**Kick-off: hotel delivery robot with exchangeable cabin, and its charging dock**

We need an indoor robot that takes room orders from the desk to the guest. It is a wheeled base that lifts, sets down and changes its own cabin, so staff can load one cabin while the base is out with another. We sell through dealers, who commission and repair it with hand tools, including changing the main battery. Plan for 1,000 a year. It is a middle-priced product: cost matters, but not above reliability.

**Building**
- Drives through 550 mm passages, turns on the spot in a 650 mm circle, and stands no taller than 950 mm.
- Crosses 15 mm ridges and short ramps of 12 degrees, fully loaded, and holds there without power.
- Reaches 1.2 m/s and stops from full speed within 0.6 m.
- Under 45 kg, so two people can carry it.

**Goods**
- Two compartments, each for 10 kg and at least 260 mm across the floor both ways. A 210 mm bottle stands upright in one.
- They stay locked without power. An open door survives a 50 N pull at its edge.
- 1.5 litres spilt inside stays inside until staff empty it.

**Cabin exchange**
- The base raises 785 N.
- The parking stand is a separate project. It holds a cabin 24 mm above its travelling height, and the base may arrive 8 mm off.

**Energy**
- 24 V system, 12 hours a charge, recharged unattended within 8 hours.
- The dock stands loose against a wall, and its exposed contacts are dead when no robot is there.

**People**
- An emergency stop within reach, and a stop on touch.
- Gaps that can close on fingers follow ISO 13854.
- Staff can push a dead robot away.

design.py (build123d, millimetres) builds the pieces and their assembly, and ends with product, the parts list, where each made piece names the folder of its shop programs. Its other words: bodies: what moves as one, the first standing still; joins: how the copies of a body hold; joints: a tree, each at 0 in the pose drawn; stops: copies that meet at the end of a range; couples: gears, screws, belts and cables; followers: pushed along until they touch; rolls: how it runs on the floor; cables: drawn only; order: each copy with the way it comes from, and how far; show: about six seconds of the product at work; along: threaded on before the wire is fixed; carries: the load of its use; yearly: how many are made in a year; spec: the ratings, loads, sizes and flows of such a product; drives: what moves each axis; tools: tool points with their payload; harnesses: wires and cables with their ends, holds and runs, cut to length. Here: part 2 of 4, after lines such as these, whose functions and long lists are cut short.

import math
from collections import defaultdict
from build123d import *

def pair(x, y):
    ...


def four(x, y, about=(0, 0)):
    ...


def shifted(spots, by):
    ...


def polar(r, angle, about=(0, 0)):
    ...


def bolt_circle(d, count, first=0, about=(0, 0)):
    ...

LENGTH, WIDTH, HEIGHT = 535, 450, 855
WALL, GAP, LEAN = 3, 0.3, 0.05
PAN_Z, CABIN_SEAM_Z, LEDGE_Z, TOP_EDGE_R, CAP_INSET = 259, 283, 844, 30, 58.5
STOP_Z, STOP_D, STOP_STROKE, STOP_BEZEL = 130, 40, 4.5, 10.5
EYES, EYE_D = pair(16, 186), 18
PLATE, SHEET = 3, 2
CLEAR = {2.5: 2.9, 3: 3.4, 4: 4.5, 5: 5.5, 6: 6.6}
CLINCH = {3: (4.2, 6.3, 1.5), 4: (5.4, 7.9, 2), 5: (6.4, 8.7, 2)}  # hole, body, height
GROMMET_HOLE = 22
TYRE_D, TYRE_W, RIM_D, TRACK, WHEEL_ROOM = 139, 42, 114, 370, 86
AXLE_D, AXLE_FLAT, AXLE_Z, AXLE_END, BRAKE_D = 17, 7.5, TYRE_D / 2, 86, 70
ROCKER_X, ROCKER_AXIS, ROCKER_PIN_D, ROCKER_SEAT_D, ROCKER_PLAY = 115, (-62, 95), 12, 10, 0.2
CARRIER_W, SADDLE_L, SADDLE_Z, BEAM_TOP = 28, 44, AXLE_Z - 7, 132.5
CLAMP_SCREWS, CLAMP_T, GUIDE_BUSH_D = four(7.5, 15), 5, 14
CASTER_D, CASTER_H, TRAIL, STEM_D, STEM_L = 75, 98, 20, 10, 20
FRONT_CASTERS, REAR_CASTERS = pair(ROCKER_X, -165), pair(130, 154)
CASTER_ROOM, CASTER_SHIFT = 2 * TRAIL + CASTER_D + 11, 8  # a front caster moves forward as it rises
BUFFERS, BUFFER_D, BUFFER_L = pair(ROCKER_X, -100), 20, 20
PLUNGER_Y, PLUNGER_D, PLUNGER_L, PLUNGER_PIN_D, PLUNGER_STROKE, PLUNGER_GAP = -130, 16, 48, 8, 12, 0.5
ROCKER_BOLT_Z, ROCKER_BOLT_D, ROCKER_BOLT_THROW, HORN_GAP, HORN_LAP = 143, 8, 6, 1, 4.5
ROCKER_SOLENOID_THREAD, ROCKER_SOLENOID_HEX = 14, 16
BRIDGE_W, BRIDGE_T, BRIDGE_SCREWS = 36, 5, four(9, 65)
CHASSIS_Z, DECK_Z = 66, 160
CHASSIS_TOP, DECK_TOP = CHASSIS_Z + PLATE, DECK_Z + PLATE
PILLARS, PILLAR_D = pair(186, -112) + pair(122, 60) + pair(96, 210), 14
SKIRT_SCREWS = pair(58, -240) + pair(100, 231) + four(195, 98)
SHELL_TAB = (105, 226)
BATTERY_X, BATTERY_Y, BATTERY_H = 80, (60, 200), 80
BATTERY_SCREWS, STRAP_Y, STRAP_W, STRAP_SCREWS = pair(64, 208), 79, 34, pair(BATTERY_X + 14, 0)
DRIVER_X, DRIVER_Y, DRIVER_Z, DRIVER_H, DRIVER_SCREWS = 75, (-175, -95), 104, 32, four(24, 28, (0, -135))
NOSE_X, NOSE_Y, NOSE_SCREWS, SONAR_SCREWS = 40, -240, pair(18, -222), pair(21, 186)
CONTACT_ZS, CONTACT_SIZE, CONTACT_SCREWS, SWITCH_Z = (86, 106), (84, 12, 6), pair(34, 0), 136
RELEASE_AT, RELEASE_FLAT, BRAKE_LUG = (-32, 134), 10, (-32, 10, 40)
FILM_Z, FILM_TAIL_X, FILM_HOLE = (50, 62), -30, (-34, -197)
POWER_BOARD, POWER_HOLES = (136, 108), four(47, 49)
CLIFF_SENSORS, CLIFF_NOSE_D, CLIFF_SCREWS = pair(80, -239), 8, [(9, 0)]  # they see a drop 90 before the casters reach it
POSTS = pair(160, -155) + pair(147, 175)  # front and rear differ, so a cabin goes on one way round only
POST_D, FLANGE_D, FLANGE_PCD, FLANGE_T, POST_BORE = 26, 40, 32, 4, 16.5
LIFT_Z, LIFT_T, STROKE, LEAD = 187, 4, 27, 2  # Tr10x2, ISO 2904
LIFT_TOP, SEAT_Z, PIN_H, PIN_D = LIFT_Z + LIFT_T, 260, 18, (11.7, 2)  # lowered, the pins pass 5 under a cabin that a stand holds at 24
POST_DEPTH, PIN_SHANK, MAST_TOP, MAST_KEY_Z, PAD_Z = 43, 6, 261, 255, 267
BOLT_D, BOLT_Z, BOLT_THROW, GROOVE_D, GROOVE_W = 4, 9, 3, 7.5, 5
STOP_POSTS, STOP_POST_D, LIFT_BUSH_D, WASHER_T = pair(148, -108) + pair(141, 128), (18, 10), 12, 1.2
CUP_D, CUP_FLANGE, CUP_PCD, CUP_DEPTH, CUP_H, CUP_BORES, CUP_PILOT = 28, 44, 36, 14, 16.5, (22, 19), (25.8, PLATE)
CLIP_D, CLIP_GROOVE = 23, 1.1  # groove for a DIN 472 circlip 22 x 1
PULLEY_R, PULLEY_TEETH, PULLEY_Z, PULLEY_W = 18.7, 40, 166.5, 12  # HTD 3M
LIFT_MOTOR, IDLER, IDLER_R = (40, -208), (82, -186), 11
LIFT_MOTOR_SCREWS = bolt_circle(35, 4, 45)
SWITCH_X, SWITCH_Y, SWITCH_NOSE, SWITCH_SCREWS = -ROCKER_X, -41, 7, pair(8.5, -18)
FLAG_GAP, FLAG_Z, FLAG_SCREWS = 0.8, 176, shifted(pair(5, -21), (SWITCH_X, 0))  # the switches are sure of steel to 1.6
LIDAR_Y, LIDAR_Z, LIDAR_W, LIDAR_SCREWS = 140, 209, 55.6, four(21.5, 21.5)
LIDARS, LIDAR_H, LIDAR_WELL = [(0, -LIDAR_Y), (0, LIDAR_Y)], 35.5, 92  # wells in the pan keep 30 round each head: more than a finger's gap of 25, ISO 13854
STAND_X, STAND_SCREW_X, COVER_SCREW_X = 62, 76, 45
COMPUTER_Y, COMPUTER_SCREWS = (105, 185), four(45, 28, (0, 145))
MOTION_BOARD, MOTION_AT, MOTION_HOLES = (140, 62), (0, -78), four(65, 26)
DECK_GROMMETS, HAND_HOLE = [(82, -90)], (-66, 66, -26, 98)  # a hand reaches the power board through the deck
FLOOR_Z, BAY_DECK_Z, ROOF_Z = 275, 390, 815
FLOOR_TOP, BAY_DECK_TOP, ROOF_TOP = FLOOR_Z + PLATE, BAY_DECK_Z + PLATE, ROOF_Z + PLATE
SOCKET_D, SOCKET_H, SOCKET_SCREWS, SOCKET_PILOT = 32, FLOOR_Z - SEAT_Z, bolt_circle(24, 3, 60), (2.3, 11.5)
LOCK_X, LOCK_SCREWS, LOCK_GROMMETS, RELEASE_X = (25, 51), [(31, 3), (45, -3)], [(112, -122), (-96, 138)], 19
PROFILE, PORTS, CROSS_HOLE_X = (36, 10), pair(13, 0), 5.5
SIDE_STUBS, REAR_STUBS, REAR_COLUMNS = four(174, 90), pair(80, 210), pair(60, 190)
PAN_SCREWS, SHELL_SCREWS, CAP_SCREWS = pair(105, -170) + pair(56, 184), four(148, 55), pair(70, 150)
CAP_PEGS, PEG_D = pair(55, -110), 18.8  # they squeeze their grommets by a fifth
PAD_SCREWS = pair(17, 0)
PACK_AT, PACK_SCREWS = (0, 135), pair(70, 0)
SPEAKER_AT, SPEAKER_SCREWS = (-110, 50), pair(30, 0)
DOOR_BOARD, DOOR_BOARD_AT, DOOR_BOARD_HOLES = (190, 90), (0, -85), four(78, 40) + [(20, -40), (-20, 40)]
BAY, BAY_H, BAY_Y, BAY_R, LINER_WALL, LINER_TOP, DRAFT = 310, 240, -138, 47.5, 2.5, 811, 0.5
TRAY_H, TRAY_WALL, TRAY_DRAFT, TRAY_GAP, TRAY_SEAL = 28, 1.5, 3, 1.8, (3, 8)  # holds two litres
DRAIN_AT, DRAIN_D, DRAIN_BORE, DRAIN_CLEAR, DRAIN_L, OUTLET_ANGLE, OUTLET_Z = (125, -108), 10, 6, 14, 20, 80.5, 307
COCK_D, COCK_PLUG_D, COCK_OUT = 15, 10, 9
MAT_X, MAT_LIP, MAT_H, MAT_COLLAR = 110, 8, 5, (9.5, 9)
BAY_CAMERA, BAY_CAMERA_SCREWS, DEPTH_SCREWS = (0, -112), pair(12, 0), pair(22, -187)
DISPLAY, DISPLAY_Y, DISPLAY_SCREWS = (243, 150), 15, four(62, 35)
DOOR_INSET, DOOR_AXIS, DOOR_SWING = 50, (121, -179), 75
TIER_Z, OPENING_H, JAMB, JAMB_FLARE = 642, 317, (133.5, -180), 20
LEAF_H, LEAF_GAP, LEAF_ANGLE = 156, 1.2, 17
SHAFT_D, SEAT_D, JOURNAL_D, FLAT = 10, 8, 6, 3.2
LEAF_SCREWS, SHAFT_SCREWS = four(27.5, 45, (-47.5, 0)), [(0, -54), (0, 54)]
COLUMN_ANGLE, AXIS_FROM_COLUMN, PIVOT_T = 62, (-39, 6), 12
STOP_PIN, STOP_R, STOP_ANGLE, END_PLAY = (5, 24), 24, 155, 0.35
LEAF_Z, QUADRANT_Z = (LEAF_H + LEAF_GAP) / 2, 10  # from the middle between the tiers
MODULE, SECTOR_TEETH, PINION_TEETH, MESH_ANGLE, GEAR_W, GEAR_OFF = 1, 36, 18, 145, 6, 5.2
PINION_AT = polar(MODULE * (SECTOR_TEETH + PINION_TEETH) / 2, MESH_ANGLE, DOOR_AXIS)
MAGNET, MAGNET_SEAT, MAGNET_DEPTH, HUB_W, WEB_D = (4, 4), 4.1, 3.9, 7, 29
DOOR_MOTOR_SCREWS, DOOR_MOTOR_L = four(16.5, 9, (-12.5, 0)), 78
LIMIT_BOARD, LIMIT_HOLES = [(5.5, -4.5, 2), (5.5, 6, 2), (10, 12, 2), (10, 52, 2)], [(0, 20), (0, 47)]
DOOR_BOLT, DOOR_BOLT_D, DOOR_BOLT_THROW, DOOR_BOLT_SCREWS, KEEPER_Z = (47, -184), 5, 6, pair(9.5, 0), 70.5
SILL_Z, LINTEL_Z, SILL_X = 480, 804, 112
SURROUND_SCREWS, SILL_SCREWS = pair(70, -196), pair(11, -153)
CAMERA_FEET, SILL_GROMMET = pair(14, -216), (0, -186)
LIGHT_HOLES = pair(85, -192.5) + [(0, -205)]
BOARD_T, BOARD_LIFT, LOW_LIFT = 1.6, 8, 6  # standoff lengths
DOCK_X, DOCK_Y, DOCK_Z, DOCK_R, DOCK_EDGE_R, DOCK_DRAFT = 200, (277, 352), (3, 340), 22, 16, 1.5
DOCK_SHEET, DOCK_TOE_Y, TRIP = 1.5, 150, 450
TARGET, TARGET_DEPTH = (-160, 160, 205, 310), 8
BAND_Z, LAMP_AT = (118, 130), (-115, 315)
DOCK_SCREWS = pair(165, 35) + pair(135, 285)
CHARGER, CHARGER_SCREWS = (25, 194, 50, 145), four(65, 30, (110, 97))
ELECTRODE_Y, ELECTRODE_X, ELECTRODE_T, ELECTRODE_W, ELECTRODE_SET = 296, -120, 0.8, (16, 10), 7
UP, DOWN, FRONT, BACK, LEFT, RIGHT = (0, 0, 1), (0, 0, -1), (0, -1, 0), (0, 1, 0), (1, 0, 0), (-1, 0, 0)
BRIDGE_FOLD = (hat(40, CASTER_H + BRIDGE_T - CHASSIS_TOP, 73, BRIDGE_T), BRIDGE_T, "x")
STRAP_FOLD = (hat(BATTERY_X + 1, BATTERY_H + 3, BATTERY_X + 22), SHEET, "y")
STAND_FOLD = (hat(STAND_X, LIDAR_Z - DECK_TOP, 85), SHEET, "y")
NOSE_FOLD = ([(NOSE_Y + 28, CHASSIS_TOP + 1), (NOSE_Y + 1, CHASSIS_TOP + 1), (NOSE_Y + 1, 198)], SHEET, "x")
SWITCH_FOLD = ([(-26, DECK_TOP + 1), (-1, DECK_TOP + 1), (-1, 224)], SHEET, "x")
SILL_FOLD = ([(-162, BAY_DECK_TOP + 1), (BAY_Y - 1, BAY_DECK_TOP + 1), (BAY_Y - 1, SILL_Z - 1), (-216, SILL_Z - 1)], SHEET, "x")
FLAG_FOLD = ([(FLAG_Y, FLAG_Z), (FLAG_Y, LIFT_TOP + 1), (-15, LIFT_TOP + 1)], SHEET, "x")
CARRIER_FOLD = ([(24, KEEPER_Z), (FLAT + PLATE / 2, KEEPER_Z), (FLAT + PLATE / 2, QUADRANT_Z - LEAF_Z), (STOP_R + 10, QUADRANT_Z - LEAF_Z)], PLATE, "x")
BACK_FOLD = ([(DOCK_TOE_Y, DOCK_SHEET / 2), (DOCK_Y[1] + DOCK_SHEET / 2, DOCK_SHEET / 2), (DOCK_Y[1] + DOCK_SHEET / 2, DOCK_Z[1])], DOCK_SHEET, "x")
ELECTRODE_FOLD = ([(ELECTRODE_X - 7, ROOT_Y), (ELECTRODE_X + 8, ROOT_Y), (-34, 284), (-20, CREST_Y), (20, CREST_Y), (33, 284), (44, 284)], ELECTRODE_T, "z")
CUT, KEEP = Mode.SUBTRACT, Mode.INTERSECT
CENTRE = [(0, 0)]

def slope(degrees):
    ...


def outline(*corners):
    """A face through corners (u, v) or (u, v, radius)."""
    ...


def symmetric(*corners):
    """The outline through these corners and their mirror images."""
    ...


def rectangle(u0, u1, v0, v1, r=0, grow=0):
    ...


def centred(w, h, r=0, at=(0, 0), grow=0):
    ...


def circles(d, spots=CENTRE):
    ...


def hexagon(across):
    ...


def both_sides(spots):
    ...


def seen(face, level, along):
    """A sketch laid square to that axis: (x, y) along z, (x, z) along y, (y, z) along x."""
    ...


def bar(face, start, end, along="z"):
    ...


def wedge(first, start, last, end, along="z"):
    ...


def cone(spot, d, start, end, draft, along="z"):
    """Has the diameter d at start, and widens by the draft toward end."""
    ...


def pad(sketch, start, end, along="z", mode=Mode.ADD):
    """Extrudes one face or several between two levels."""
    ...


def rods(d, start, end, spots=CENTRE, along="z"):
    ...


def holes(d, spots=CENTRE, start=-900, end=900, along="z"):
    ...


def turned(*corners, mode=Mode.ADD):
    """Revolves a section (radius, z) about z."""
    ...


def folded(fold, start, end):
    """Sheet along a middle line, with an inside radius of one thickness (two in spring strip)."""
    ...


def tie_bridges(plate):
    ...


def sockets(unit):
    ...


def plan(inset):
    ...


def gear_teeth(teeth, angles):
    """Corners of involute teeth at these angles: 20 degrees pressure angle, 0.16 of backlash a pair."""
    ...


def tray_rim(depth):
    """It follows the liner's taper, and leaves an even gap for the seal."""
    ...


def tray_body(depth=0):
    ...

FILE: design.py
def make_tray_seal():
    tray = tray_body()
    with BuildPart() as seal:  # squeezed from 3 to 2 against the liner and the sill's web
        extrude(tray_rim(-TRAY_SEAL[0]), -TRAY_SEAL[1], taper=TRAY_DRAFT)
        add(tray, mode=CUT)
    return seal.part


def make_drain_spigot():
    r, bore = DRAIN_D / 2, DRAIN_BORE / 2
    with BuildPart() as spigot:
        turned((bore, -DRAIN_L), (r, -DRAIN_L), (r, -2), (r + 1.3, -2), (r + 1.3, 0), (r, 0), (r, TRAY_WALL), (r + 0.7, TRAY_WALL), (r - 0.5, TRAY_WALL + 0.8), (bore, TRAY_WALL + 0.8))
    return spigot.part


def make_drain_outlet():
    r, bore = DRAIN_D / 2 - 0.1, DRAIN_BORE / 2
    with BuildPart() as outlet:
        turned((bore, -DRAIN_L), (r, -DRAIN_L), (r, -7), (r + 0.5, -3.3), (r, -3.3), (r, 0), (COCK_D / 2, 0), (COCK_D / 2, 2 * COCK_OUT, 2), (bore, 2 * COCK_OUT))
        holes(COCK_PLUG_D, [(0, COCK_OUT)], along="y")
    return outlet.part


def make_drain_cock():
    with BuildPart() as cock:
        rods(COCK_PLUG_D - 0.02, -COCK_D / 2, COCK_D / 2 + 1, along="y")
        pad(centred(16, 3, 1), COCK_D / 2 + 1, COCK_D / 2 + 10, "y")
        holes(DRAIN_BORE, along="x")
    return cock.part


def mat_outline(inset=0):
    """It clears the surround's forks and the door seal, and its open back edge overhangs the tray."""
    half, step, back = MAT_X - inset, SURROUND_SCREWS[0][1] + 6 + inset, BAY_Y + MAT_LIP + 2 * inset
    return (symmetric((half, back), (half, step, 4 - inset), (62 - inset, step, 2 + inset), (62 - inset, -LENGTH)) & plan(DOOR_INSET + 9 + inset)).face()


def make_sill_mat():
    back = BAY_Y + MAT_LIP + 1
    fall = outline((back, 1.3), (back, 2 * MAT_H), (back - 90, 2 * MAT_H), (back - 90, 1.3 + 90 * slope(1)))
    with BuildPart() as mat:  # leads a spill past the bolts and the gears into the tray
        pad(mat_outline(), 0, MAT_H)
        add(bar(mat_outline(2), 0, MAT_H) & bar(fall, -WIDTH, WIDTH, "x"), mode=CUT)
        rods(MAT_COLLAR[0], 0, MAT_COLLAR[1], pair(*DOOR_BOLT))
        holes(DOOR_BOLT_D + 1, pair(*DOOR_BOLT))
    return mat.part


# ======== Dock ========
def dock_body(depth=0):
    front, back = DOCK_Y
    with BuildPart() as body:
        extrude(seen(rectangle(-DOCK_X, DOCK_X, *DOCK_Z, DOCK_R, -depth), back, "y"), back - front - depth, taper=DOCK_DRAFT)
        fillet(body.faces().sort_by(Axis.Y)[0].edges(), DOCK_EDGE_R - depth)
        add(wedge(rectangle(*TARGET, 10, depth), front - 1, rectangle(*TARGET, 10, depth - 3), front + TARGET_DEPTH + depth, "y"), mode=CUT)
    return body.part


def inlet_notch():
    return Pos(DOCK_Y[1], 0) * outline((-40, 80, 3), (1, 78), (1, 118), (-40, 116, 3))


def make_dock_housing(drilled=True):
    front, back = DOCK_Y
    outside, within, inside = dock_body(), dock_body(WALL / 2), dock_body(WALL)
    posts = [(ELECTRODE_X, z) for z in CONTACT_ZS]
    with BuildPart() as housing:
        add(outside)
        add(inside, mode=CUT)
        add([cone(spot, 11, back, front, 0.5, "y") & within for spot in DOCK_SCREWS])
        holes(6, DOCK_SCREWS, back - 9, back, "y")
        add([cone(spot, 6, back - 9, front, -0.5, "y") & inside for spot in DOCK_SCREWS], mode=CUT)
        add([cone(spot, 8, ELECTRODE_Y, front + 1, 0.5, "y") for spot in posts])
        holes(4, posts, ELECTRODE_Y - 6, ELECTRODE_Y, "y")
        add([cone(spot, 4, ELECTRODE_Y - 6, front + WALL, -0.5, "y") for spot in posts], mode=CUT)
        pad([centred(74, 12, 2, (0, z)) for z in CONTACT_ZS], front - 1, front + WALL + 1, "y", CUT)
        pad(inlet_notch(), DOCK_X - 10, DOCK_X + 1, "x", CUT)  # mains inlet
        if drilled:
            holes(12, [LAMP_AT], DOCK_Z[1] - 10, HEIGHT)
    return housing.part


def make_dock_buffer():
    outside, inside = dock_body(-2.5), dock_body()
    with BuildPart() as buffer:
        pad(rectangle(DOCK_Y[0] - 10, DOCK_Y[1] - 8, *BAND_Z, 5), -WIDTH, WIDTH, "x")
        add(outside, mode=KEEP)
        add(inside, mode=CUT)
    return buffer.part


def make_dock_back():
    with BuildPart() as back:
        folded(BACK_FOLD, -DOCK_X, DOCK_X)
        pad(rectangle(-DOCK_X, DOCK_X, -50, DOCK_Z[1], DOCK_R), 0, LENGTH, "y", KEEP)
        pad(symmetric((DOCK_X, LENGTH), (DOCK_X, DOCK_TOE_Y, 14), (DOCK_X - 30, DOCK_TOE_Y, 14), (DOCK_X - 30, DOCK_Y[0] - 10, 30)), -1, HEIGHT, mode=KEEP)
        holes(CLEAR[5], DOCK_SCREWS, along="y")
        holes(CLEAR[4], CHARGER_SCREWS, along="y")
        pad([centred(5, 50, 2.5, (x + 12 * k, z)) for x, z in ((-120, 60), (60, 220)) for k in range(8)], DOCK_Y[1] - 1, LENGTH, "y", CUT)  # vents
    return back.part


def make_dock_electrode():
    root, tip = (w / 2 for w in ELECTRODE_W)
    with BuildPart() as electrode:  # a leaf spring: 3 N on the robot's contact, and it bears being pushed in flush
        folded(ELECTRODE_FOLD, -root, root)
        pad(outline((-DOCK_X, -root), (-90, -root), (-45, -tip), (DOCK_X, -tip), (DOCK_X, tip), (-45, tip), (-90, root), (-DOCK_X, root)), 0, LENGTH, "y", KEEP)
        holes(CLEAR[3], [(ELECTRODE_X, 0)], along="y")
    return electrode.part


def make_charger():
    with BuildPart() as charger:
        pad(rectangle(*CHARGER, 4), DOCK_Y[1] - 45, DOCK_Y[1], "y")
        holes(4, CHARGER_SCREWS, DOCK_Y[1] - 7, DOCK_Y[1], "y")
        pad(centred(16, 24, 2, (DOCK_Y[1] - 22, 98)), CHARGER[1] - 16, CHARGER[1], "x", CUT)  # IEC 60320 C18
        sockets("Charger")
    return charger.part


def make_dock_lamp():
    with BuildPart() as lamp:
        turned((0, -20), (5.8, -20), (5.8, -7), (6.4, -3.3), (5.8, -3.3), (5.8, 0), (10, 0), (10, 2.5, 2), (0, 2.5))
    return lamp.part


# ======== Base frame and running gear ========
BRIDGE_FEET = [spot for caster in REAR_CASTERS for spot in shifted(BRIDGE_SCREWS, caster)]
CLIFF_FEET = both_sides(shifted(CLIFF_SCREWS, CLIFF_SENSORS[0]))
POST_OFFSET = CARRIER_W / 2 + 1 + ROCKER_PLAY + PROFILE[1] / 2
ROCKER_SCREWS = [spot for x, y in pair(ROCKER_X, ROCKER_AXIS[0]) for spot in four(POST_OFFSET, PORTS[0][0], (x, y))]
CHASSIS_NUTS = [(5, BRIDGE_FEET, CHASSIS_Z, DOWN), (4, SKIRT_SCREWS, CHASSIS_TOP, UP),
                (4, NOSE_SCREWS + BATTERY_SCREWS + shifted(STRAP_SCREWS, (0, STRAP_Y)), CHASSIS_Z, DOWN)]


def make_chassis():
    with BuildPart() as chassis:
        pad(plan(8), CHASSIS_Z, CHASSIS_TOP)
        for s in (1, -1):
            corners = [(78, -38), (143, -38), (143, -51), (160, -51), (160, -WHEEL_ROOM), (WIDTH, -WHEEL_ROOM), (WIDTH, WHEEL_ROOM), (160, WHEEL_ROOM), (160, 49), (78, 49)]
            pad(outline(*[(s * x, y, 3) for x, y in corners]), 0, DECK_Z, mode=CUT)
        for (x, y), angle in zip(shifted(FRONT_CASTERS, (0, -CASTER_SHIFT)), (-56, -124)):
            holes(CASTER_ROOM, [(x, y)])
            pad(Pos(x, y) * Rot(0, 0, angle) * rectangle(0, 90, -44, 44), 0, DECK_Z, mode=CUT)
        holes(98, REAR_CASTERS)
        pad(rectangle(-35, 35, 85, 180, 12), 0, DECK_Z, mode=CUT)
        holes(CLEAR[5], ROCKER_SCREWS + BUFFERS)
        holes(CLEAR[6], PILLARS)
        holes(CLEAR[4], DRIVER_SCREWS)
        holes(CLINCH[3][0], POWER_HOLES)
        holes(GROMMET_HOLE, [FILM_HOLE])
        holes(CLIFF_NOSE_D, CLIFF_SENSORS)
        holes(CLEAR[3], CLIFF_FEET)
        for d, spots, *_ in CHASSIS_NUTS:
            holes(CLINCH[d][0], spots)
        tie_bridges("Chassis")
    return chassis.part


def make_caster_bridge():
    with BuildPart() as bridge:
        folded(BRIDGE_FOLD, -BRIDGE_W / 2, BRIDGE_W / 2)
        pad(centred(BRIDGE_W, 2 * BRIDGE_FOLD[0][-1][0], 8), 0, HEIGHT, mode=KEEP)
        holes(STEM_D + 0.5)
        holes(CLEAR[5], BRIDGE_SCREWS)
    return bridge.part


def round_posts(spots, frames):
    return [tuple((frame * Pos(*spot)).position)[:2] for frame in frames for spot in spots]


POST_FRAMES = [Pos(*post) * Rot(0, 0, 0 if post[0] < 0 else 180) for post in POSTS]  # x points inward
LOCK_FRAMES = POST_FRAMES[::3]
MAST_SCREWS, CUP_CIRCLE = bolt_circle(FLANGE_PCD, 3), bolt_circle(CUP_PCD, 3)
CUP_SCREWS, POST_SCREWS = round_posts(CUP_CIRCLE, POST_FRAMES), round_posts(MAST_SCREWS, POST_FRAMES)
DECK_NUTS = four(*SHELL_TAB) + four(STAND_SCREW_X, LIDAR_Y) + shifted(SWITCH_SCREWS, (SWITCH_X, SWITCH_Y))


def make_deck():
    with BuildPart() as deck:
        pad(plan(18), DECK_Z, DECK_TOP)
        back = NOSE_Y + SHEET + 0.6  # these shoulders back the nose bracket when the stop button is struck
        pad(symmetric((NOSE_X + 4, -LENGTH), (NOSE_X + 4, back, 2), (27, back, 2), (27, -226, 4)), 0, HEIGHT, mode=CUT)
        pad(rectangle(*HAND_HOLE, 16), 0, HEIGHT, mode=CUT)
        holes(8, POWER_HOLES[:2] + BATTERY_SCREWS)  # for a straight driver
        holes(CUP_PILOT[0] + 0.2, POSTS)
        holes(25.2, [LIFT_MOTOR])
        holes(GROMMET_HOLE, DECK_GROMMETS)
        holes(CLEAR[6], PILLARS)
        holes(CLEAR[5], ROCKER_SCREWS + BUFFERS + STOP_POSTS)
        holes(CLEAR[4], CUP_SCREWS + shifted(LIFT_MOTOR_SCREWS, LIFT_MOTOR))
        holes(CLEAR[3], COMPUTER_SCREWS)
        holes(CLINCH[4][0], DECK_NUTS)
        holes(CLINCH[3][0], shifted(MOTION_HOLES, MOTION_AT))
        pad(centred(CLEAR[5], 16, CLEAR[5] / 2, IDLER), 0, HEIGHT, mode=CUT)  # the idler slides here to tension the belt
        tie_bridges("Deck")
    return deck.part


def tapped_post(section, thread, depth):
    """A turned post with a tapped hole in each end."""
    top = section[-1][1]
    turned((0, 0), *section, (0, top))
    holes(thread, start=0, end=depth)
    holes(thread, start=top - depth, end=top)


def plain_section(d, length):
    return [(d / 2 - 0.5, 0), (d / 2, 0.5), (d / 2, length - 0.5), (d / 2 - 0.5, length)]


PILLAR = (plain_section(PILLAR_D, DECK_Z - CHASSIS_TOP), 6, 15)
PIN_SHOULDER, PIN_END, PIN_SEAT_R = POST_OFFSET - PROFILE[1] / 2, POST_OFFSET + PROFILE[1] / 2 - 0.5, ROCKER_SEAT_D / 2 - 0.02
PIN_HALF = [(PIN_SEAT_R - 0.5, 0), (PIN_SEAT_R, 0.5), (PIN_SEAT_R, PIN_END - PIN_SHOULDER), (ROCKER_PIN_D / 2, PIN_END - PIN_SHOULDER)]
ROCKER_PIN = (PIN_HALF + [(r, 2 * PIN_END - z) for r, z in PIN_HALF[::-1]], 5, 12)
STOP_WASHER_Z = LIFT_TOP + 1 + STROKE
STOP_POST = (plain_section(STOP_POST_D[0], LIFT_Z - DECK_TOP) + [(STOP_POST_D[1] / 2, LIFT_Z - DECK_TOP)] + plain_section(STOP_POST_D[1], STOP_WASHER_Z - DECK_TOP)[2:], 5, 12)


def make_pillar():
    with BuildPart() as pillar:
        tapped_post(*PILLAR)
    return pillar.part


def make_rocker_pin():
    with BuildPart() as pin:
        tapped_post(*ROCKER_PIN)
    return pin.part


ROCKER_POST_L, ROCKER_POST_HOLE = DECK_Z - CHASSIS_TOP, (0, ROCKER_AXIS[1] - CHASSIS_TOP)
ROCKER_BOLT_HOLE = (0, ROCKER_BOLT_Z - CHASSIS_TOP)


def make_rocker_post():
    with BuildPart() as post:
        extrusion(ROCKER_POST_L)
        holes(ROCKER_SEAT_D, [ROCKER_POST_HOLE], along="y")
        holes(ROCKER_SOLENOID_THREAD, [ROCKER_BOLT_HOLE], along="y")
    return post.part


def make_rocker_solenoid():
    with BuildPart() as solenoid:
        rods(ROCKER_SOLENOID_THREAD, -PROFILE[1], 0)
        pad(hexagon(ROCKER_SOLENOID_HEX), 0, 30)
        holes(ROCKER_BOLT_D + 0.1, end=4)
        holes(9.1, start=4, end=18 + ROCKER_BOLT_THROW)
    return solenoid.part


def make_rocker_bolt():
    tip, r = CARRIER_W / 2 - POST_OFFSET - PROFILE[1] / 2 - HORN_LAP, ROCKER_BOLT_D / 2
    with BuildPart() as bolt:  # the nose in the post takes its side load, 800 N as a loaded robot begins to tip
        turned((0, tip), (r - 0.5, tip), (r, tip + 1), (r, 4), (4.5, 4), (4.5, 18), (0, 18))
    return bolt.part


def make_stop_post():
    with BuildPart() as post:
        tapped_post(*STOP_POST)
    return post.part


AXLE_SLOT, CLAMP_DEPTH = AXLE_D + 0.1, 14


def rocker_outline():
    """The wheel carrier from the side: caster boss, pivot boss, the saddle for the hub motor's axle, and the horn for the bolt."""
    (y, z), nose, half, slot, crown = ROCKER_AXIS, FRONT_CASTERS[0][1] - 16, SADDLE_L / 2, AXLE_SLOT / 2, AXLE_Z + AXLE_D / 2
    horn, top, keel = y - ROCKER_BOLT_D / 2 - HORN_GAP, ROCKER_BOLT_Z + 6, z - 15
    return outline((nose, CASTER_H, 2), (y - 21, CASTER_H, 8), (y - 12, keel, 10), (-half, keel, 8), (-half, SADDLE_Z, 1), (-slot, SADDLE_Z, 1), (-slot, crown, slot),
                   (slot, crown, slot), (slot, SADDLE_Z, 1), (half, SADDLE_Z, 1), (half, 92, 10), (horn, 120, 10), (horn, top, 1), (horn - 10, top, 3),
                   (horn - 16, BEAM_TOP, 8), (PLUNGER_Y - 15, BEAM_TOP, 20), (nose, 116, 5))


def make_wheel_carrier():
    with BuildPart() as carrier:
        pad(rocker_outline(), -CARRIER_W / 2, CARRIER_W / 2, "x")
        holes(GUIDE_BUSH_D, [ROCKER_AXIS], along="x")
        chamfer([edge for edge in carrier.edges() if edge.is_closed], 0.5)
        holes(5, CLAMP_SCREWS, SADDLE_Z, SADDLE_Z + CLAMP_DEPTH)
        holes(STEM_D, [(0, FRONT_CASTERS[0][1])])
        holes(PLUNGER_D, [(0, PLUNGER_Y)])
    return carrier.part


def make_axle_clamp():
    with BuildPart() as clamp:
        pad(centred(CARRIER_W, SADDLE_L, 3), 0, CLAMP_T)
        holes(CLEAR[5], CLAMP_SCREWS)
    return clamp.part


def make_ring(bore, d, length):
    with BuildPart() as ring:
        rods(d, 0, length)
        holes(bore)
    return ring.part


def make_bump_stop():
    with BuildPart() as buffer:
        rods(BUFFER_D, 0, BUFFER_L)
        holes(5, start=0, end=6)
    return buffer.part


def make_plunger_body():
    with BuildPart() as body:
        turned((0, 0), *plain_section(PLUNGER_D, PLUNGER_L), (0, PLUNGER_L))
        holes(PLUNGER_PIN_D + 0.1, start=PLUNGER_L - 10 - PLUNGER_STROKE)
        pad(hexagon(8), 0, 5, mode=CUT)
    return body.part


def make_plunger_pin():
    r, tip = PLUNGER_PIN_D / 2, DECK_Z - PLUNGER_GAP - CASTER_H
    with BuildPart() as pin:
        turned((0, PLUNGER_L - 10), (r, PLUNGER_L - 10), (r, tip, r - 0.5), (0, tip))
    return pin.part


def make_bush(shaft, d, length, flange):
    """Flanged polymer bush with 0.06 of play; the flange stands on z = 0."""
    with BuildPart() as bush:
        rods(d, -length, 0)
        rods(flange, 0, 1)
        holes(shaft + 0.06)
    return bush.part


def make_hub_stator():
    with BuildPart() as stator:
        rods(96, -10, 10, along="x")
        pad([Rot(0, 0, 15 * k) * rectangle(32, 50, -2, 2) for k in range(24)], -10, 10, "x", CUT)
        rods(AXLE_D, -AXLE_END, 19, along="x")
        rods(BRAKE_D, -39, -22, along="x")  # the spring-applied brake
        x, y, z = BRAKE_LUG  # its release lever lies in this lug, and takes a Bowden cable from either end
        pad(centred(12, 2 * y, 2, (x, 0)), z - 10, z + 5)
        pad(centred(20, 4, at=(0, -AXLE_FLAT - 2)), -AXLE_END, -50, "x", CUT)
    return stator.part


def make_hub_rotor():
    rim = RIM_D / 2
    with BuildPart() as rotor:
        section = outline((-21, 9), (-21, rim, 2), (21, rim, 2), (21, 48), (18, 44), (18, 24), (22, 20), (22, 0), (20, 0), (20, 12), (19, 12), (19, 15),
                          (12, 15), (12, 48.5), (-12, 48.5), (-12, 15), (-19, 15), (-19, 9))
        revolve(section, Axis.X)
    return rotor.part


def make_tyre():
    with BuildPart() as tyre:
        revolve(outline((-19, RIM_D / 2), (-TYRE_W / 2, RIM_D / 2 + 1), (-TYRE_W / 2, TYRE_D / 2, 9), (TYRE_W / 2, TYRE_D / 2, 9), (TYRE_W / 2, RIM_D / 2 + 1), (19, RIM_D / 2)), Axis.X)
    return tyre.part


def make_caster_stem():
    with BuildPart() as stem:
        turned((0, 81), (9, 81), (9, 83.95), (5, 83.95), (5, 88), (21, 88), (21, 93, 2), (STEM_D / 2, 93), (STEM_D / 2, CASTER_H + STEM_L), (0, CASTER_H + STEM_L))
        pad(hexagon(22), 93, CASTER_H)
    return stem.part


def make_caster_fork():
    axle = (-TRAIL, CASTER_D / 2)
    with BuildPart() as caster:
        rods(44, 84, 87.95)
        holes(10.1)
        for x in (-14, 12):
            pad(outline((16, 85), (-16, 85), (axle[0] - 11, axle[1] - 9, 7), (axle[0] + 8, axle[1] - 9, 7)), x, x + 2, "x")
        rods(8, -15.5, 15.5, [axle], "x")
    return caster.part


def make_caster_wheel():
    with BuildPart() as wheel:
        revolve(outline((-11.9, 4.03), (-11.9, 9), (-11, 9), (-11, CASTER_D / 2, 5), (11, CASTER_D / 2, 5), (11, 9), (11.9, 9), (11.9, 4.03)), Axis.X)
    return wheel.part


# ======== Lift but for the posts ========
def flanged(top):
    """Outside of a post from its flange up."""
    return [(FLANGE_D / 2 - 0.3, 0), (FLANGE_D / 2, 0.3), (FLANGE_D / 2, FLANGE_T), (POST_D / 2, FLANGE_T), (POST_D / 2, top - 0.3), (POST_D / 2 - 0.3, top)]


POST_H = SEAT_Z - LIFT_TOP
GROOVE = (POST_H + BOLT_Z - GROOVE_W / 2, POST_H + BOLT_Z + GROOVE_W / 2)
LIFT_POST = flanged(POST_H) + [(PIN_D[0] / 2, POST_H), (PIN_D[0] / 2, GROOVE[1] + 1), (PIN_D[1] / 2, POST_H + PIN_H)]
MAST = flanged(MAST_TOP - LIFT_TOP)
CUP = [(CUP_D / 2 - 0.5, -CUP_H), (CUP_D / 2, 0.5 - CUP_H), (CUP_D / 2, -7), (CUP_FLANGE / 2, -7), (CUP_FLANGE / 2, -0.5), (CUP_FLANGE / 2 - 0.5, 0),
       (CUP_PILOT[0] / 2, 0), *plain_section(*CUP_PILOT)[2:]]
SPACER = (8.2, 12, PULLEY_Z - DECK_Z)


def make_lift_post():
    with BuildPart() as post:
        turned((0, POST_DEPTH), (POST_BORE / 2, POST_DEPTH), (POST_BORE / 2, 0), *LIFT_POST, (0, POST_H + PIN_H))
        revolve(Plane.XZ * rectangle(GROOVE_D / 2, POST_D, *GROOVE), Axis.Z, mode=CUT)
        holes(CLEAR[3], MAST_SCREWS)
    return post.part


def make_mast():
    with BuildPart() as mast:
        turned((POST_BORE / 2, 0), *MAST, (POST_BORE / 2, MAST_TOP - LIFT_TOP))
        holes(CLEAR[3], MAST_SCREWS)
        holes(4, [(0, MAST_KEY_Z - LIFT_TOP)], 0, POST_D, "y")  # a set screw clocks and holds the spring pins
    return mast.part


def make_bearing_cup():
    seat, bore = CUP_BORES[0] / 2, CUP_BORES[1] / 2
    with BuildPart() as cup:  # seat for two 608 bearings, H7; the circlip over them carries the base when the robot is lifted by its cabin
        turned(*CUP, (seat + 0.5, CUP_PILOT[1]), (seat, CUP_PILOT[1] - 0.5), (seat, -CUP_DEPTH), (bore, -CUP_DEPTH), (bore, -CUP_H))
        holes(CLIP_D, start=0, end=CLIP_GROOVE)
        holes(4, CUP_CIRCLE)
    return cup.part


def make_circlip():
    eyes = pair(4.2, 7.9)
    with BuildPart() as clip:
        rods(CLIP_D, 0, 1)
        holes(18.4, [(0, 0.5)])
        rods(4.2, 0, 1, eyes)
        pad(rectangle(-2.6, 2.6, 0, CLIP_D), 0, 1, mode=CUT)
        holes(2, eyes)
    return clip.part


def make_pulley_spacer():
    return make_ring(*SPACER)


def make_lift_plate():
    (x, y), (u, v) = POSTS[0], POSTS[2]
    with BuildPart() as plate:
        pad(symmetric((143, -28, 6), (143, -80, 10), (132, -94, 10), (x - 21, y - 21, 19), (x + 21, y - 21, 19), (u + 21, v + 21, 19), (u - 22, v + 21, 19), (u - 22, 110, 10),
                      (131, 80, 10), (131, 21, 10)), LIFT_Z, LIFT_TOP)
        holes(16.3, POSTS + CENTRE)
        holes(LIFT_BUSH_D, STOP_POSTS)
        holes(CLEAR[3], POST_SCREWS)
        holes(CLINCH[3][0], MAST_SCREWS + FLAG_SCREWS)
    return plate.part


def make_lift_flag():
    with BuildPart() as flag:
        folded(FLAG_FOLD, SWITCH_X - 10, SWITCH_X + 10)
        holes(CLEAR[3], FLAG_SCREWS)
    return flag.part


def make_lift_screw():
    top = PULLEY_Z + PULLEY_W
    with BuildPart() as screw:
        turned((0, 135), (3.4, 135), (4, 135.6), (4, top), (6.5, top), (6.5, top + 2.5), (5, top + 2.5), (5, 230), (4, 231), (0, 231))
        pad(rectangle(3.5, 5, -3, 3), PULLEY_Z + 2, top - 2, mode=CUT)
    return screw.part


def make_lift_nut():
    with BuildPart() as nut:  # the thread's play leaves side forces to the bushes on the stop posts
        turned((5.15, -FLANGE_T), (19, -FLANGE_T), (19, 0), (8, 0), (8, 15.5), (7.5, 16), (5.15, 16))
        holes(3, MAST_SCREWS)
    return nut.part


def make_pulley():
    with BuildPart() as pulley:
        rods(2 * PULLEY_R, 0, PULLEY_W)
        pad([Rot(0, 0, 360 * k / PULLEY_TEETH) * symmetric((0.5, PULLEY_R - 1.2), (1.1, PULLEY_R + 0.2)) for k in range(PULLEY_TEETH)], 0, PULLEY_W, mode=CUT)
        rods(42, 0, 1)
        rods(42, PULLEY_W - 1, PULLEY_W)
        holes(8)
        holes(4, [(0, PULLEY_W / 2)], 0, 30, "x")
    return pulley.part


def belt_loop(off):
    """The outline at that distance outside the pulleys; the idler bears on the belt's back."""
    wheels = [(Vector(*POSTS[k]), PULLEY_R + off) for k in (0, 2, 3, 1)] + [(Vector(*LIFT_MOTOR), PULLEY_R + off), (Vector(*IDLER), off - IDLER_R - 1.3)]
    normals = [math.atan2((b - a).Y, (b - a).X) - math.acos((r - s) / (b - a).length) for (a, r), (b, s) in zip(wheels, wheels[1:] + wheels[:1])]
    corners = []
    for k, (centre, r) in enumerate(wheels):
        m, n = (Vector(math.cos(a), math.sin(a)) for a in (normals[k - 1], normals[k]))
        corner = centre + (m + n) * (r / (1 + m.dot(n)))
        corners.append((corner.X, corner.Y, abs(r)))
    return outline(*corners)


def make_belt():
    with BuildPart() as belt:
        pad(belt_loop(1.3) - belt_loop(0), PULLEY_Z + 1.5, PULLEY_Z + PULLEY_W - 1.5)
    return belt.part


def make_idler_hub():
    with BuildPart() as hub:
        turned((2.6, DECK_TOP), (6, DECK_TOP), (6, PULLEY_Z), (4.5, PULLEY_Z), (4.5, PULLEY_Z + PULLEY_W), (6, PULLEY_Z + PULLEY_W), (6, 180), (2.6, 180))
    return hub.part

def make_lift_motor():
    with BuildPart() as motor:
        turned((0, -88), (17, -88), (17, -78), (19, -78), (19, -32), (21, -32), (21, 0), (12.5, 0), (12.5, 2), (4.03, 2), (4.03, -10), (0, -10))
        holes(4, LIFT_MOTOR_SCREWS, -8, 0)
        pad(rectangle(-10, 10, 10, 21), -87, -79)
        sockets("Lift motor")
    return motor.part


def make_lift_motor_shaft():
    with BuildPart() as shaft:
        rods(8, -9.95, 19)
        pad(rectangle(3.5, 5, -3, 3), 6, 19, mode=CUT)
    return shaft.part


SWITCH_ZS = (FLAG_Z + 2, LIFT_TOP + STROKE - 2)


def make_switch_bracket():
    with BuildPart() as bracket:
        folded(SWITCH_FOLD, -14.5, 14.5)
        holes(8.4, [(0, z) for z in SWITCH_ZS], along="y")
        holes(CLEAR[4], SWITCH_SCREWS)
    return bracket.part


def make_lift_switch():
    with BuildPart() as switch:
        rods(8, -18, SWITCH_NOSE, along="y")
        rods(5, -22, -18, along="y")
    return switch.part


# ======== Electrics of the base but for button and eyes ========
def make_battery():
    with BuildPart() as battery:
        pad(rectangle(-BATTERY_X, BATTERY_X, CHASSIS_TOP, CHASSIS_TOP + BATTERY_H, 4), *BATTERY_Y, "y")
        pad([centred(18, 18, 3, spot) for spot in BATTERY_SCREWS], CHASSIS_TOP, CHASSIS_TOP + 4)
        holes(CLEAR[4], BATTERY_SCREWS)
        pad(centred(28, 14, 3, (38, 108)), BATTERY_Y[1], BATTERY_Y[1] + 10, "y")  # cap of the main fuse
        sockets("Battery")
    return battery.part


def make_battery_strap():
    with BuildPart() as strap:
        folded(STRAP_FOLD, -STRAP_W / 2, STRAP_W / 2)
        holes(CLEAR[4], STRAP_SCREWS)
    return strap.part


def finned_case(half, span, low, high):
    pad(rectangle(-half, half, *span, 3), low, high)
    pad([centred(5, 8, at=(10 * k, high)) for k in range(1 - int(half // 10), int(half // 10))], *span, "y", CUT)


def make_wheel_driver():
    with BuildPart() as driver:
        finned_case(DRIVER_X, DRIVER_Y, DRIVER_Z, DRIVER_Z + DRIVER_H)
        holes(4, DRIVER_SCREWS, DRIVER_Z, DRIVER_Z + 7)
        sockets("Wheel driver")
    return driver.part


def make_driver_spacer():
    with BuildPart() as spacer:  # holds the driver above the front casters' sweep
        pad(hexagon(7), CHASSIS_TOP, DRIVER_Z)
        rods(4, DRIVER_Z, DRIVER_Z + 6)
        holes(4, start=CHASSIS_TOP, end=CHASSIS_TOP + 8)
    return spacer.part


def make_computer():
    with BuildPart() as computer:
        finned_case(57, COMPUTER_Y, DECK_TOP, DECK_TOP + 34)
        holes(3, COMPUTER_SCREWS, DECK_TOP, DECK_TOP + 7)
        rods(9, COMPUTER_Y[1], COMPUTER_Y[1] + 52, pair(35, DECK_TOP + 24), "y")  # aerials
        sockets("Computer")
    return computer.part


def make_lidar_stand():
    with BuildPart() as stand:
        folded(STAND_FOLD, -29, 29)
        holes(CLEAR[2.5], LIDAR_SCREWS)
        holes(CLEAR[4], pair(STAND_SCREW_X, 0))
        holes(CLINCH[4][0], pair(COVER_SCREW_X, 0))
    return stand.part


def make_lidar():
    with BuildPart() as lidar:
        pad(centred(LIDAR_W, LIDAR_W, 8), 0, 22)
        turned((0, 22), (18, 22), (17.5, LIDAR_H, 2), (0, LIDAR_H))
        holes(2.5, LIDAR_SCREWS, 0, 6)
        sockets("Lidar")
    return lidar.part


def make_nose_bracket():
    with BuildPart() as bracket:
        folded(NOSE_FOLD, -NOSE_X, NOSE_X)
        holes(22.3, [(0, STOP_Z)], along="y")  # IEC 60947-5-1 panel hole
        holes(CLEAR[3], SONAR_SCREWS, along="y")
        pad(centred(20, 12, 3, (0, EYES[0][1])), -LENGTH, 0, "y", CUT)
        holes(CLEAR[4], NOSE_SCREWS)
    return bracket.part


def make_stop_switch():
    with BuildPart() as switch:
        turned((0, -32), (10, -32), (10, -12), (11, -12), (11, 0), (15, 0), (15, STOP_BEZEL), (7.05, STOP_BEZEL), (7.05, STOP_BEZEL - 10), (0, STOP_BEZEL - 10))
    return switch.part


def make_stop_nut():
    with BuildPart() as nut:
        pad(hexagon(27), -5, 0)
        holes(22)
    return nut.part


def make_stop_button():
    with BuildPart() as button:  # its crown stays behind the bumper's face, and latched it is still proud of the shell
        turned((0, 0), (7, 0), (7, 10), (STOP_D / 2, 10), (STOP_D / 2, 21, 2), (8, 22, 20), (0, 22))
        holes(6, bolt_circle(STOP_D + 4.4, 16))  # flutes to twist it free by
    return button.part


def make_cliff_sensor():
    with BuildPart() as sensor:
        pad(centred(26, 10, 2), 0, 15)
        rods(CLIFF_NOSE_D - 0.2, -PLATE, 0)  # its nose locates it in the chassis
        holes(6, end=0.5 - PLATE)
        holes(3, CLIFF_SCREWS, 0, 7)
        sockets("Cliff sensor")
    return sensor.part


def make_release_body():
    with BuildPart() as body:
        rods(22, -30, 0)
        pad(centred(30, 2 * RELEASE_FLAT), -30, 0, mode=KEEP)
        rods(28, 0, 1.5)
        holes(8.1, start=-10)
    return body.part


def make_release_knob():
    with BuildPart() as knob:  # a quarter turn pulls both brakes off, with or without power, and opens the stop circuit
        rods(8, -9.95, 2)
        pad(centred(34, 7, 3), 1.55, 9)
    return knob.part


def make_sonar():
    with BuildPart() as sonar:
        pad(centred(56, 22, 4, (0, EYES[0][1])), NOSE_Y - 10, NOSE_Y, "y")
        rods(EYE_D, NOSE_Y - 17.5, NOSE_Y - 10, EYES, "y")
        holes(EYE_D - 4, EYES, NOSE_Y - 18, NOSE_Y - 16.5, "y")
        holes(3, SONAR_SCREWS, NOSE_Y - 8, NOSE_Y, "y")
        sockets("Sonar")
    return sonar.part


def make_charging_contact():
    with BuildPart() as contact:
        pad(centred(*CONTACT_SIZE[:2], 5), 0, CONTACT_SIZE[2])
        holes(4, CONTACT_SCREWS)
    return contact.part


def make_main_switch():
    with BuildPart() as switch:
        pad(centred(21, 15), 0, 2)
        pad(centred(19, 12.7), -11, 0)
        pad(outline((-8, 2), (8, 2), (8.3, 5), (-8.3, 3)), -5, 5, "y")
        pad([centred(0.8, 4.8, at=spot) for spot in pair(3.5, 0)], -17.1, -11)
    return switch.part


def make_grommet():
    r, lip = GROMMET_HOLE / 2, GROMMET_HOLE / 2 + 2
    with BuildPart() as grommet:
        turned((r - 2, -1.5, 1), (lip, -1.5), (lip, 0), (r, 0), (r, PLATE), (lip, PLATE), (lip, PLATE + 1.5), (r - 2, PLATE + 1.5, 1))
    return grommet.part


def bare_board(sketch, spots):
    with BuildPart() as board:
        pad(sketch, 0, BOARD_T)
        holes(3.2, spots)
    return board.part


def make_power_board():
    return bare_board(centred(*POWER_BOARD, 3), POWER_HOLES)


def make_motion_board():
    return bare_board(centred(*MOTION_BOARD, 3), MOTION_HOLES)


def make_door_board():
    return bare_board(centred(*DOOR_BOARD, 3), DOOR_BOARD_HOLES)


def make_limit_board():
    return bare_board(symmetric(*LIMIT_BOARD), LIMIT_HOLES)


def make_light_board():
    return bare_board((plan(54) - plan(69)) & rectangle(-104, 104, -LENGTH, -180.5), LIGHT_HOLES)


# ======== Cabin frame ========
def profile():
    """The extruded section of all columns, without its screw ports."""
    return centred(*PROFILE, 4.5)


COLUMN_L, STUB_L, PORT_D, PORT_THREAD = ROOF_Z - BAY_DECK_TOP, BAY_DECK_Z - FLOOR_TOP, 4.2, 12
COLUMN_HOLES = pair(CROSS_HOLE_X, TIER_Z - BAY_DECK_TOP)
COLUMN_AT = polar(-AXIS_FROM_COLUMN[1], COLUMN_ANGLE + 90, polar(-AXIS_FROM_COLUMN[0], COLUMN_ANGLE, DOOR_AXIS))
COLUMN_SCREWS = both_sides([polar(u, COLUMN_ANGLE, COLUMN_AT) for u, _ in PORTS]) + [p for c in REAR_COLUMNS for p in shifted(PORTS, c)]
STUB_SCREWS = [(x, y + u) for x, y in SIDE_STUBS for u, _ in PORTS] + [p for c in REAR_STUBS for p in shifted(PORTS, c)]


def extrusion(length):
    pad(profile(), 0, length)
    holes(PORT_D, PORTS)
    holes(5, PORTS, 0, PORT_THREAD)
    holes(5, PORTS, length - PORT_THREAD, length)


def make_column():
    with BuildPart() as column:
        extrusion(COLUMN_L)
        holes(CLEAR[4], COLUMN_HOLES, along="y")
    return column.part


def make_stub_column():
    with BuildPart() as stub:
        extrusion(STUB_L)
        holes(4, [(0, STUB_L / 2)], along="y")
    return stub.part


FLOOR_NUTS = {4: PAN_SCREWS, 3: PAD_SCREWS + shifted(SPEAKER_SCREWS, SPEAKER_AT) + shifted(PACK_SCREWS, PACK_AT)}


def make_cabin_floor():
    with BuildPart() as floor:
        pad(plan(26), FLOOR_Z, FLOOR_TOP)
        holes(13, POSTS)
        holes(CLEAR[3], round_posts(SOCKET_SCREWS, POST_FRAMES))
        holes(CLEAR[2.5], round_posts(LOCK_SCREWS, LOCK_FRAMES))
        holes(GROMMET_HOLE, LOCK_GROMMETS)
        holes(22.5)
        holes(42, [SPEAKER_AT])
        holes(CLEAR[5], STUB_SCREWS)
        holes(CLINCH[4][0], FLOOR_NUTS[4])
        holes(CLINCH[3][0], FLOOR_NUTS[3] + shifted(DOOR_BOARD_HOLES, DOOR_BOARD_AT))
        tie_bridges("Cabin floor")
    return floor.part


SOCKET_BORE, BOLT_HOLE = [(6.25, SOCKET_H), (6.25, 5), (11.25, 0)], 4.5  # the funnel finds a pin from 10 aside


def make_pin_socket():
    with BuildPart() as socket:
        turned((SOCKET_D / 2, 0), (SOCKET_D / 2, SOCKET_H), *SOCKET_BORE)
        holes(BOLT_HOLE, [(0, BOLT_Z)], 0, SOCKET_D, "x")
        holes(SOCKET_PILOT[0], SOCKET_SCREWS, SOCKET_H - SOCKET_PILOT[1])
    return socket.part


def make_lock_solenoid():
    nose, tail = LOCK_X
    with BuildPart() as solenoid:
        pad(centred(11, 2 * (SOCKET_H - BOLT_Z), 0.5), nose, tail, "x")
        holes(BOLT_D + 0.1, start=nose, end=nose + 4, along="x")
        holes(5.1, start=nose + 4, end=nose + 18 + BOLT_THROW, along="x")
        holes(2.5, LOCK_SCREWS, 1.5)
    return solenoid.part


def make_lock_bolt():
    with BuildPart() as bolt:
        rods(BOLT_D, GROOVE_D / 2 + 0.25, LOCK_X[0] + 4, along="x")
        rods(5, LOCK_X[0] + 4, LOCK_X[0] + 18, along="x")
        rods(2.5, PAN_Z - 2 - SEAT_Z - BOLT_Z, 0, [(RELEASE_X, 0)])  # hand release: a wedge between this pin and the post holds the bolt back
    return bolt.part


LIMIT_STANDOFFS = both_sides(shifted(LIMIT_HOLES, DOOR_AXIS))
DRIVE_SCREWS = both_sides(shifted(DOOR_MOTOR_SCREWS, PINION_AT))
SOLENOID_SCREWS = both_sides(shifted(DOOR_BOLT_SCREWS, DOOR_BOLT))
DOOR_BUSH_D = 8


def drive_plate(inset, z):
    """What the bay deck and the roof share: columns, two door drives, and the notch for the harness."""
    pad(plan(inset), z, z + PLATE)
    pad(rectangle(-16, 16, 184, LENGTH, 8), 0, HEIGHT, mode=CUT)
    holes(CLEAR[5], COLUMN_SCREWS)
    holes(DOOR_BUSH_D, pair(*DOOR_AXIS))
    x, y = PINION_AT  # keyholes: a motor slides aside and comes out with its pinion on
    pad([centred(21, 9, 4.5, spot) for spot in pair(x - 6, y)], 0, HEIGHT, mode=CUT)
    holes(MODULE * (PINION_TEETH + 2) + 1.5, pair(x - 12.5, y))
    holes(CLEAR[3], DRIVE_SCREWS)
    holes(CLINCH[3][0], LIMIT_STANDOFFS)


def make_bay_deck():
    with BuildPart() as deck:
        drive_plate(32, BAY_DECK_Z)
        holes(CLEAR[5], STUB_SCREWS)
        holes(CLEAR[4], SILL_SCREWS + CAMERA_FEET)
        holes(GROMMET_HOLE, [SILL_GROMMET])
        holes(DRAIN_CLEAR, [DRAIN_AT])
        holes(7, SOLENOID_SCREWS)  # for a key to the lower solenoids' screws
        tie_bridges("Bay deck")
    return deck.part


def make_roof():
    with BuildPart() as roof:
        drive_plate(53, ROOF_Z)
        holes(CLINCH[4][0], SHELL_SCREWS + CAP_SCREWS)
        holes(CLINCH[3][0], SURROUND_SCREWS + LIGHT_HOLES + SOLENOID_SCREWS)
        holes(DOOR_BOLT_D + 0.3, pair(*DOOR_BOLT))
        holes(GROMMET_HOLE, CAP_PEGS)
        holes(CLEAR[3], DEPTH_SCREWS + shifted(BAY_CAMERA_SCREWS, BAY_CAMERA) + shifted(DISPLAY_SCREWS, (0, DISPLAY_Y)))
        holes(13, [BAY_CAMERA])
        tie_bridges("Roof")
    return roof.part


def make_sill():
    with BuildPart() as sill:
        folded(SILL_FOLD, -140, 140)
        low, high = BAY_DECK_TOP + 6, SILL_Z - 6
        pad(symmetric((55, 0), (55, low), (140, low), (140, high), (SILL_X, high), (SILL_X, HEIGHT)), -LENGTH, 0, "y", KEEP)
        pad(plan(DOOR_INSET + 4), 0, HEIGHT, mode=KEEP)
        holes(CLINCH[4][0], SILL_SCREWS, 0, low)
        holes(CLINCH[3][0], SURROUND_SCREWS + SOLENOID_SCREWS)
        holes(DOOR_BOLT_D + 0.3, pair(*DOOR_BOLT))
    return sill.part


def make_lintel():
    with BuildPart() as lintel:  # guards the upper gears
        pad(plan(DOOR_INSET + 4) & rectangle(-SILL_X, SILL_X, -LENGTH, BAY_Y, 4), LINTEL_Z, LINTEL_Z + SHEET)
        holes(CLEAR[3], SURROUND_SCREWS)
        holes(DOOR_BOLT_D + 0.3, pair(*DOOR_BOLT))
    return lintel.part


def make_door_seal():
    with BuildPart() as seal:  # the leaves squeeze it from 8 to 5.6
        pad((plan(DOOR_INSET + WALL - 2.4) - plan(DOOR_INSET + WALL + 5.6)) & rectangle(-58, 58, -LENGTH, 0), 0, 10)
    return seal.part


def make_liner_pad():
    with BuildPart() as strip:  # squeezed from 3 to 2
        pad(centred(260, 20, 3), 0, 3)
    return strip.part


# ======== Door drives ========
PIVOT_DEPTH, STOP_PIN_AT = 8, polar(STOP_R, STOP_ANGLE - COLUMN_ANGLE, AXIS_FROM_COLUMN)


def make_pivot_block():
    (x, y), (u, v), face = AXIS_FROM_COLUMN, STOP_PIN_AT, PROFILE[1] / 2
    with BuildPart() as block:
        pad(outline((13, face), (13, 18, 2), (u + 6, v + 6, 5), (u - 6, v + 6, 6), (x - 6, y - 6, 6), (x + 6, y - 6, 6), (x + 6, y + 4.5, 1.5), (-24, y + 4.5, 3), (-16, face)),
            -PIVOT_T / 2, PIVOT_T / 2)
        holes(DOOR_BUSH_D, [AXIS_FROM_COLUMN])
        holes(STOP_PIN[0] - 0.02, [STOP_PIN_AT])
        holes(4, pair(CROSS_HOLE_X, 0), face, face + PIVOT_DEPTH, "y")
    return block.part


SHAFT_REACH = {1: ROOF_Z - TIER_Z, -1: TIER_Z - BAY_DECK_TOP}


def shaft_section(reach):
    """A door shaft, from the pivot block to the plate at that reach: journal, body, gear seat, journal."""
    j, body, seat, shoulder, gear = JOURNAL_D / 2, SHAFT_D / 2, SEAT_D / 2, PIVOT_T / 2 + 1 + END_PLAY, reach - GEAR_OFF - HUB_W / 2
    neck = reach - 1 - END_PLAY
    return [(j - 0.4, 2), (j, 2.4), (j, shoulder), (body, shoulder), (body, gear), (seat, gear), (seat, neck), (j, neck), (j, reach + PLATE - 0.4), (j - 0.4, reach + PLATE)]


def door_shaft(reach):
    section = shaft_section(reach)
    with BuildPart() as shaft:
        turned((0, section[0][1]), *section, (0, section[-1][1]))
        pad(rectangle(-SHAFT_D, SHAFT_D, FLAT, SHAFT_D), 0, reach, mode=CUT)
        holes(3, shifted(SHAFT_SCREWS, (0, LEAF_Z)), along="y")
        holes(MAGNET_SEAT, start=reach + PLATE - MAGNET_DEPTH)
    return shaft.part


def make_upper_door_shaft():
    return door_shaft(SHAFT_REACH[1])


def make_lower_door_shaft():
    return door_shaft(SHAFT_REACH[-1])


KEEPER_AT, KEEPER_D = tuple((Vector(DOOR_BOLT) - Vector(DOOR_AXIS)).rotate(Axis.Z, -LEAF_ANGLE))[:2], 6


def make_leaf_carrier():
    shut = STOP_ANGLE - LEAF_ANGLE
    wide, rim, root = shut - DOOR_SWING, STOP_R + 7.5, FLAT + 2 * PLATE + 1
    quadrant = circles(2 * rim)[0] & outline((9, root), polar(2 * rim, wide - 15), (-2 * rim, 2 * rim), (-2 * rim, root))
    slot = Face(Wire([Edge.make_circle(STOP_R, Plane.XY, wide, shut)]).offset_2d(STOP_PIN[0] / 2 + 0.5))
    with BuildPart() as carrier:
        folded(CARRIER_FOLD, -83, rim)
        pad(outline((9, -LEAF_H), (9, 62, 4), (-60, 56, 3), (-60, LEAF_H), (-83, LEAF_H), (-83, -52, 6), (-32, -60), (-32, -LEAF_H)), 0, rim, "y", KEEP)
        pad(rectangle(-WIDTH, WIDTH, root, LENGTH), -LEAF_H, 0, mode=CUT)
        add(bar(quadrant.face(), QUADRANT_Z - LEAF_Z - PLATE / 2, QUADRANT_Z - LEAF_Z + PLATE / 2))
        pad(slot, -LEAF_H, 0, mode=CUT)
        holes(KEEPER_D, [KEEPER_AT], 0)  # takes the door's bolt
        holes(CLEAR[3], LEAF_SCREWS + SHAFT_SCREWS, along="y")
    return carrier.part


def make_mirrored_leaf_carrier():
    return mirror(make_leaf_carrier(), Plane.XY)


def make_sector_gear():
    step, root = 360 / SECTOR_TEETH, MODULE * (SECTOR_TEETH / 2 - 1.25)
    first, last = MESH_ANGLE - 10 * step, MESH_ANGLE + step
    with BuildPart() as sector:
        pad(outline(polar(5, first - 45), (*polar(root, first - 18), 1), *gear_teeth(SECTOR_TEETH, [first + k * step for k in range(12)]), polar(5, last + 25)), -GEAR_W / 2, GEAR_W / 2)
        holes(WEB_D, start=1.5)
        holes(WEB_D, end=-1.5)
        rods(12, -HUB_W / 2, HUB_W / 2)
        pad(Rot(0, 0, LEAF_ANGLE) * (circles(SEAT_D + 0.12)[0] & rectangle(-9, 9, -9, FLAT + 0.06)), -9, 9, mode=CUT)
    return sector.part


def make_pinion():
    step = 360 / PINION_TEETH
    with BuildPart() as pinion:
        pad(outline(*gear_teeth(PINION_TEETH, [MESH_ANGLE + 180 + (k + 0.5) * step for k in range(PINION_TEETH)])), -GEAR_W / 2, GEAR_W / 2)
        for s in (1, -1):
            turned((4.7, s * 1.5), (6.1, s * 1.5), (6.2, s * GEAR_W), (4.6, s * GEAR_W), mode=CUT)
        pad(circles(6.12)[0] & rectangle(-9, 2.56, -9, 9), -9, 9, mode=CUT)
    return pinion.part


def make_door_motor():
    with BuildPart() as motor:
        pad(rectangle(-37, 9, -16, 16, 3), 0, 22)
        rods(24.4, -68, -37, [(0, 12.5)], "x")
        pad(centred(20, 20, 4, (0, 12.5)), -DOOR_MOTOR_L, -68, "x")
        holes(6.06, start=0, end=10)
        holes(3, DOOR_MOTOR_SCREWS, 0, 7)
        sockets("Door motor")
    return motor.part


def make_door_motor_shaft():
    with BuildPart() as shaft:
        rods(6, -PLATE - GEAR_OFF - GEAR_W / 2, 9.95)
        pad(rectangle(2.5, 4, -3, 3), -20, -PLATE - GEAR_OFF + GEAR_W / 2, mode=CUT)
    return shaft.part


def make_magnet():
    with BuildPart() as magnet:  # magnetised across: the sensor over the shaft's end reads its angle
        rods(MAGNET[0], 0, MAGNET[1])
    return magnet.part


SOLENOID_REACH = ROOF_TOP - TIER_Z


def make_door_solenoid():
    with BuildPart() as solenoid:
        pad(centred(26, 11, 3), 0, 2)
        pad(centred(13, 11, 0.5), 2, 26)
        holes(DOOR_BOLT_D + 0.1, end=4)
        holes(6.1, start=4, end=16 + DOOR_BOLT_THROW)
        holes(CLEAR[3], DOOR_BOLT_SCREWS)
    return solenoid.part


def make_door_bolt():
    tip, r = LEAF_Z + KEEPER_Z - PLATE / 2 - 1 - SOLENOID_REACH, DOOR_BOLT_D / 2
    with BuildPart() as bolt:
        turned((0, tip), (r - 1, tip), (r, tip + 1), (r, 4), (3, 4), (3, 16), (0, 16))
    return bolt.part


# ======== Electrics of the cabin ========
def make_spring_pins():
    with BuildPart() as pins:
        rods(POST_BORE - 0.2, MAST_TOP - 10, MAST_TOP)
        rods(22, MAST_TOP, PAD_Z - 2)
        rods(2.5, PAD_Z - 2, PAD_Z, bolt_circle(12, 6) + CENTRE)  # at half their travel; the two sensing pins are shorter, and meet last
        holes(4.1, [(0, MAST_KEY_Z)], POST_D / 2 - 8, POST_D, "y")
    return pins.part


def make_contact_pads():
    with BuildPart() as pads:
        rods(22, PAD_Z, FLOOR_TOP + 10)
        pad(centred(44, 24, 8), FLOOR_TOP, FLOOR_TOP + 3)
        holes(CLEAR[3], PAD_SCREWS)
        sockets("Contact pads")
    return pads.part


def make_cabin_battery():
    with BuildPart() as battery:
        pad(centred(124, 72, 5), 0, 42)
        pad(centred(152, 20, 4), 0, 3)
        holes(CLEAR[3], PACK_SCREWS)
        sockets("Cabin battery")
    return battery.part


def make_speaker():
    with BuildPart() as speaker:
        pad(centred(70, 14, 6), 0, 3)
        turned((0, 0), (25, 0), (25, 5), (15, 13), (15, 22), (0, 22))
        turned((0, 0), (21, 0), (6, 8), (0, 6), mode=CUT)
        holes(CLEAR[3], SPEAKER_SCREWS)
    return speaker.part


GASKET_Z = HEIGHT - WALL - 2


def make_display():
    with BuildPart() as display:
        pad(centred(*DISPLAY, 6), GASKET_Z, HEIGHT)
        pad(centred(224, 126), HEIGHT - 0.8, HEIGHT, mode=CUT)  # active area of 10.1 inches
        pad(centred(*DISPLAY, 6, grow=6), GASKET_Z - 3, GASKET_Z)
        pad(centred(150, 90, 5), ROOF_TOP + 4, GASKET_Z - 3)
        rods(8, ROOF_TOP, ROOF_TOP + 4, DISPLAY_SCREWS)
        holes(3, DISPLAY_SCREWS, ROOF_TOP, ROOF_TOP + 7)
        sockets("Display")
    return display.part
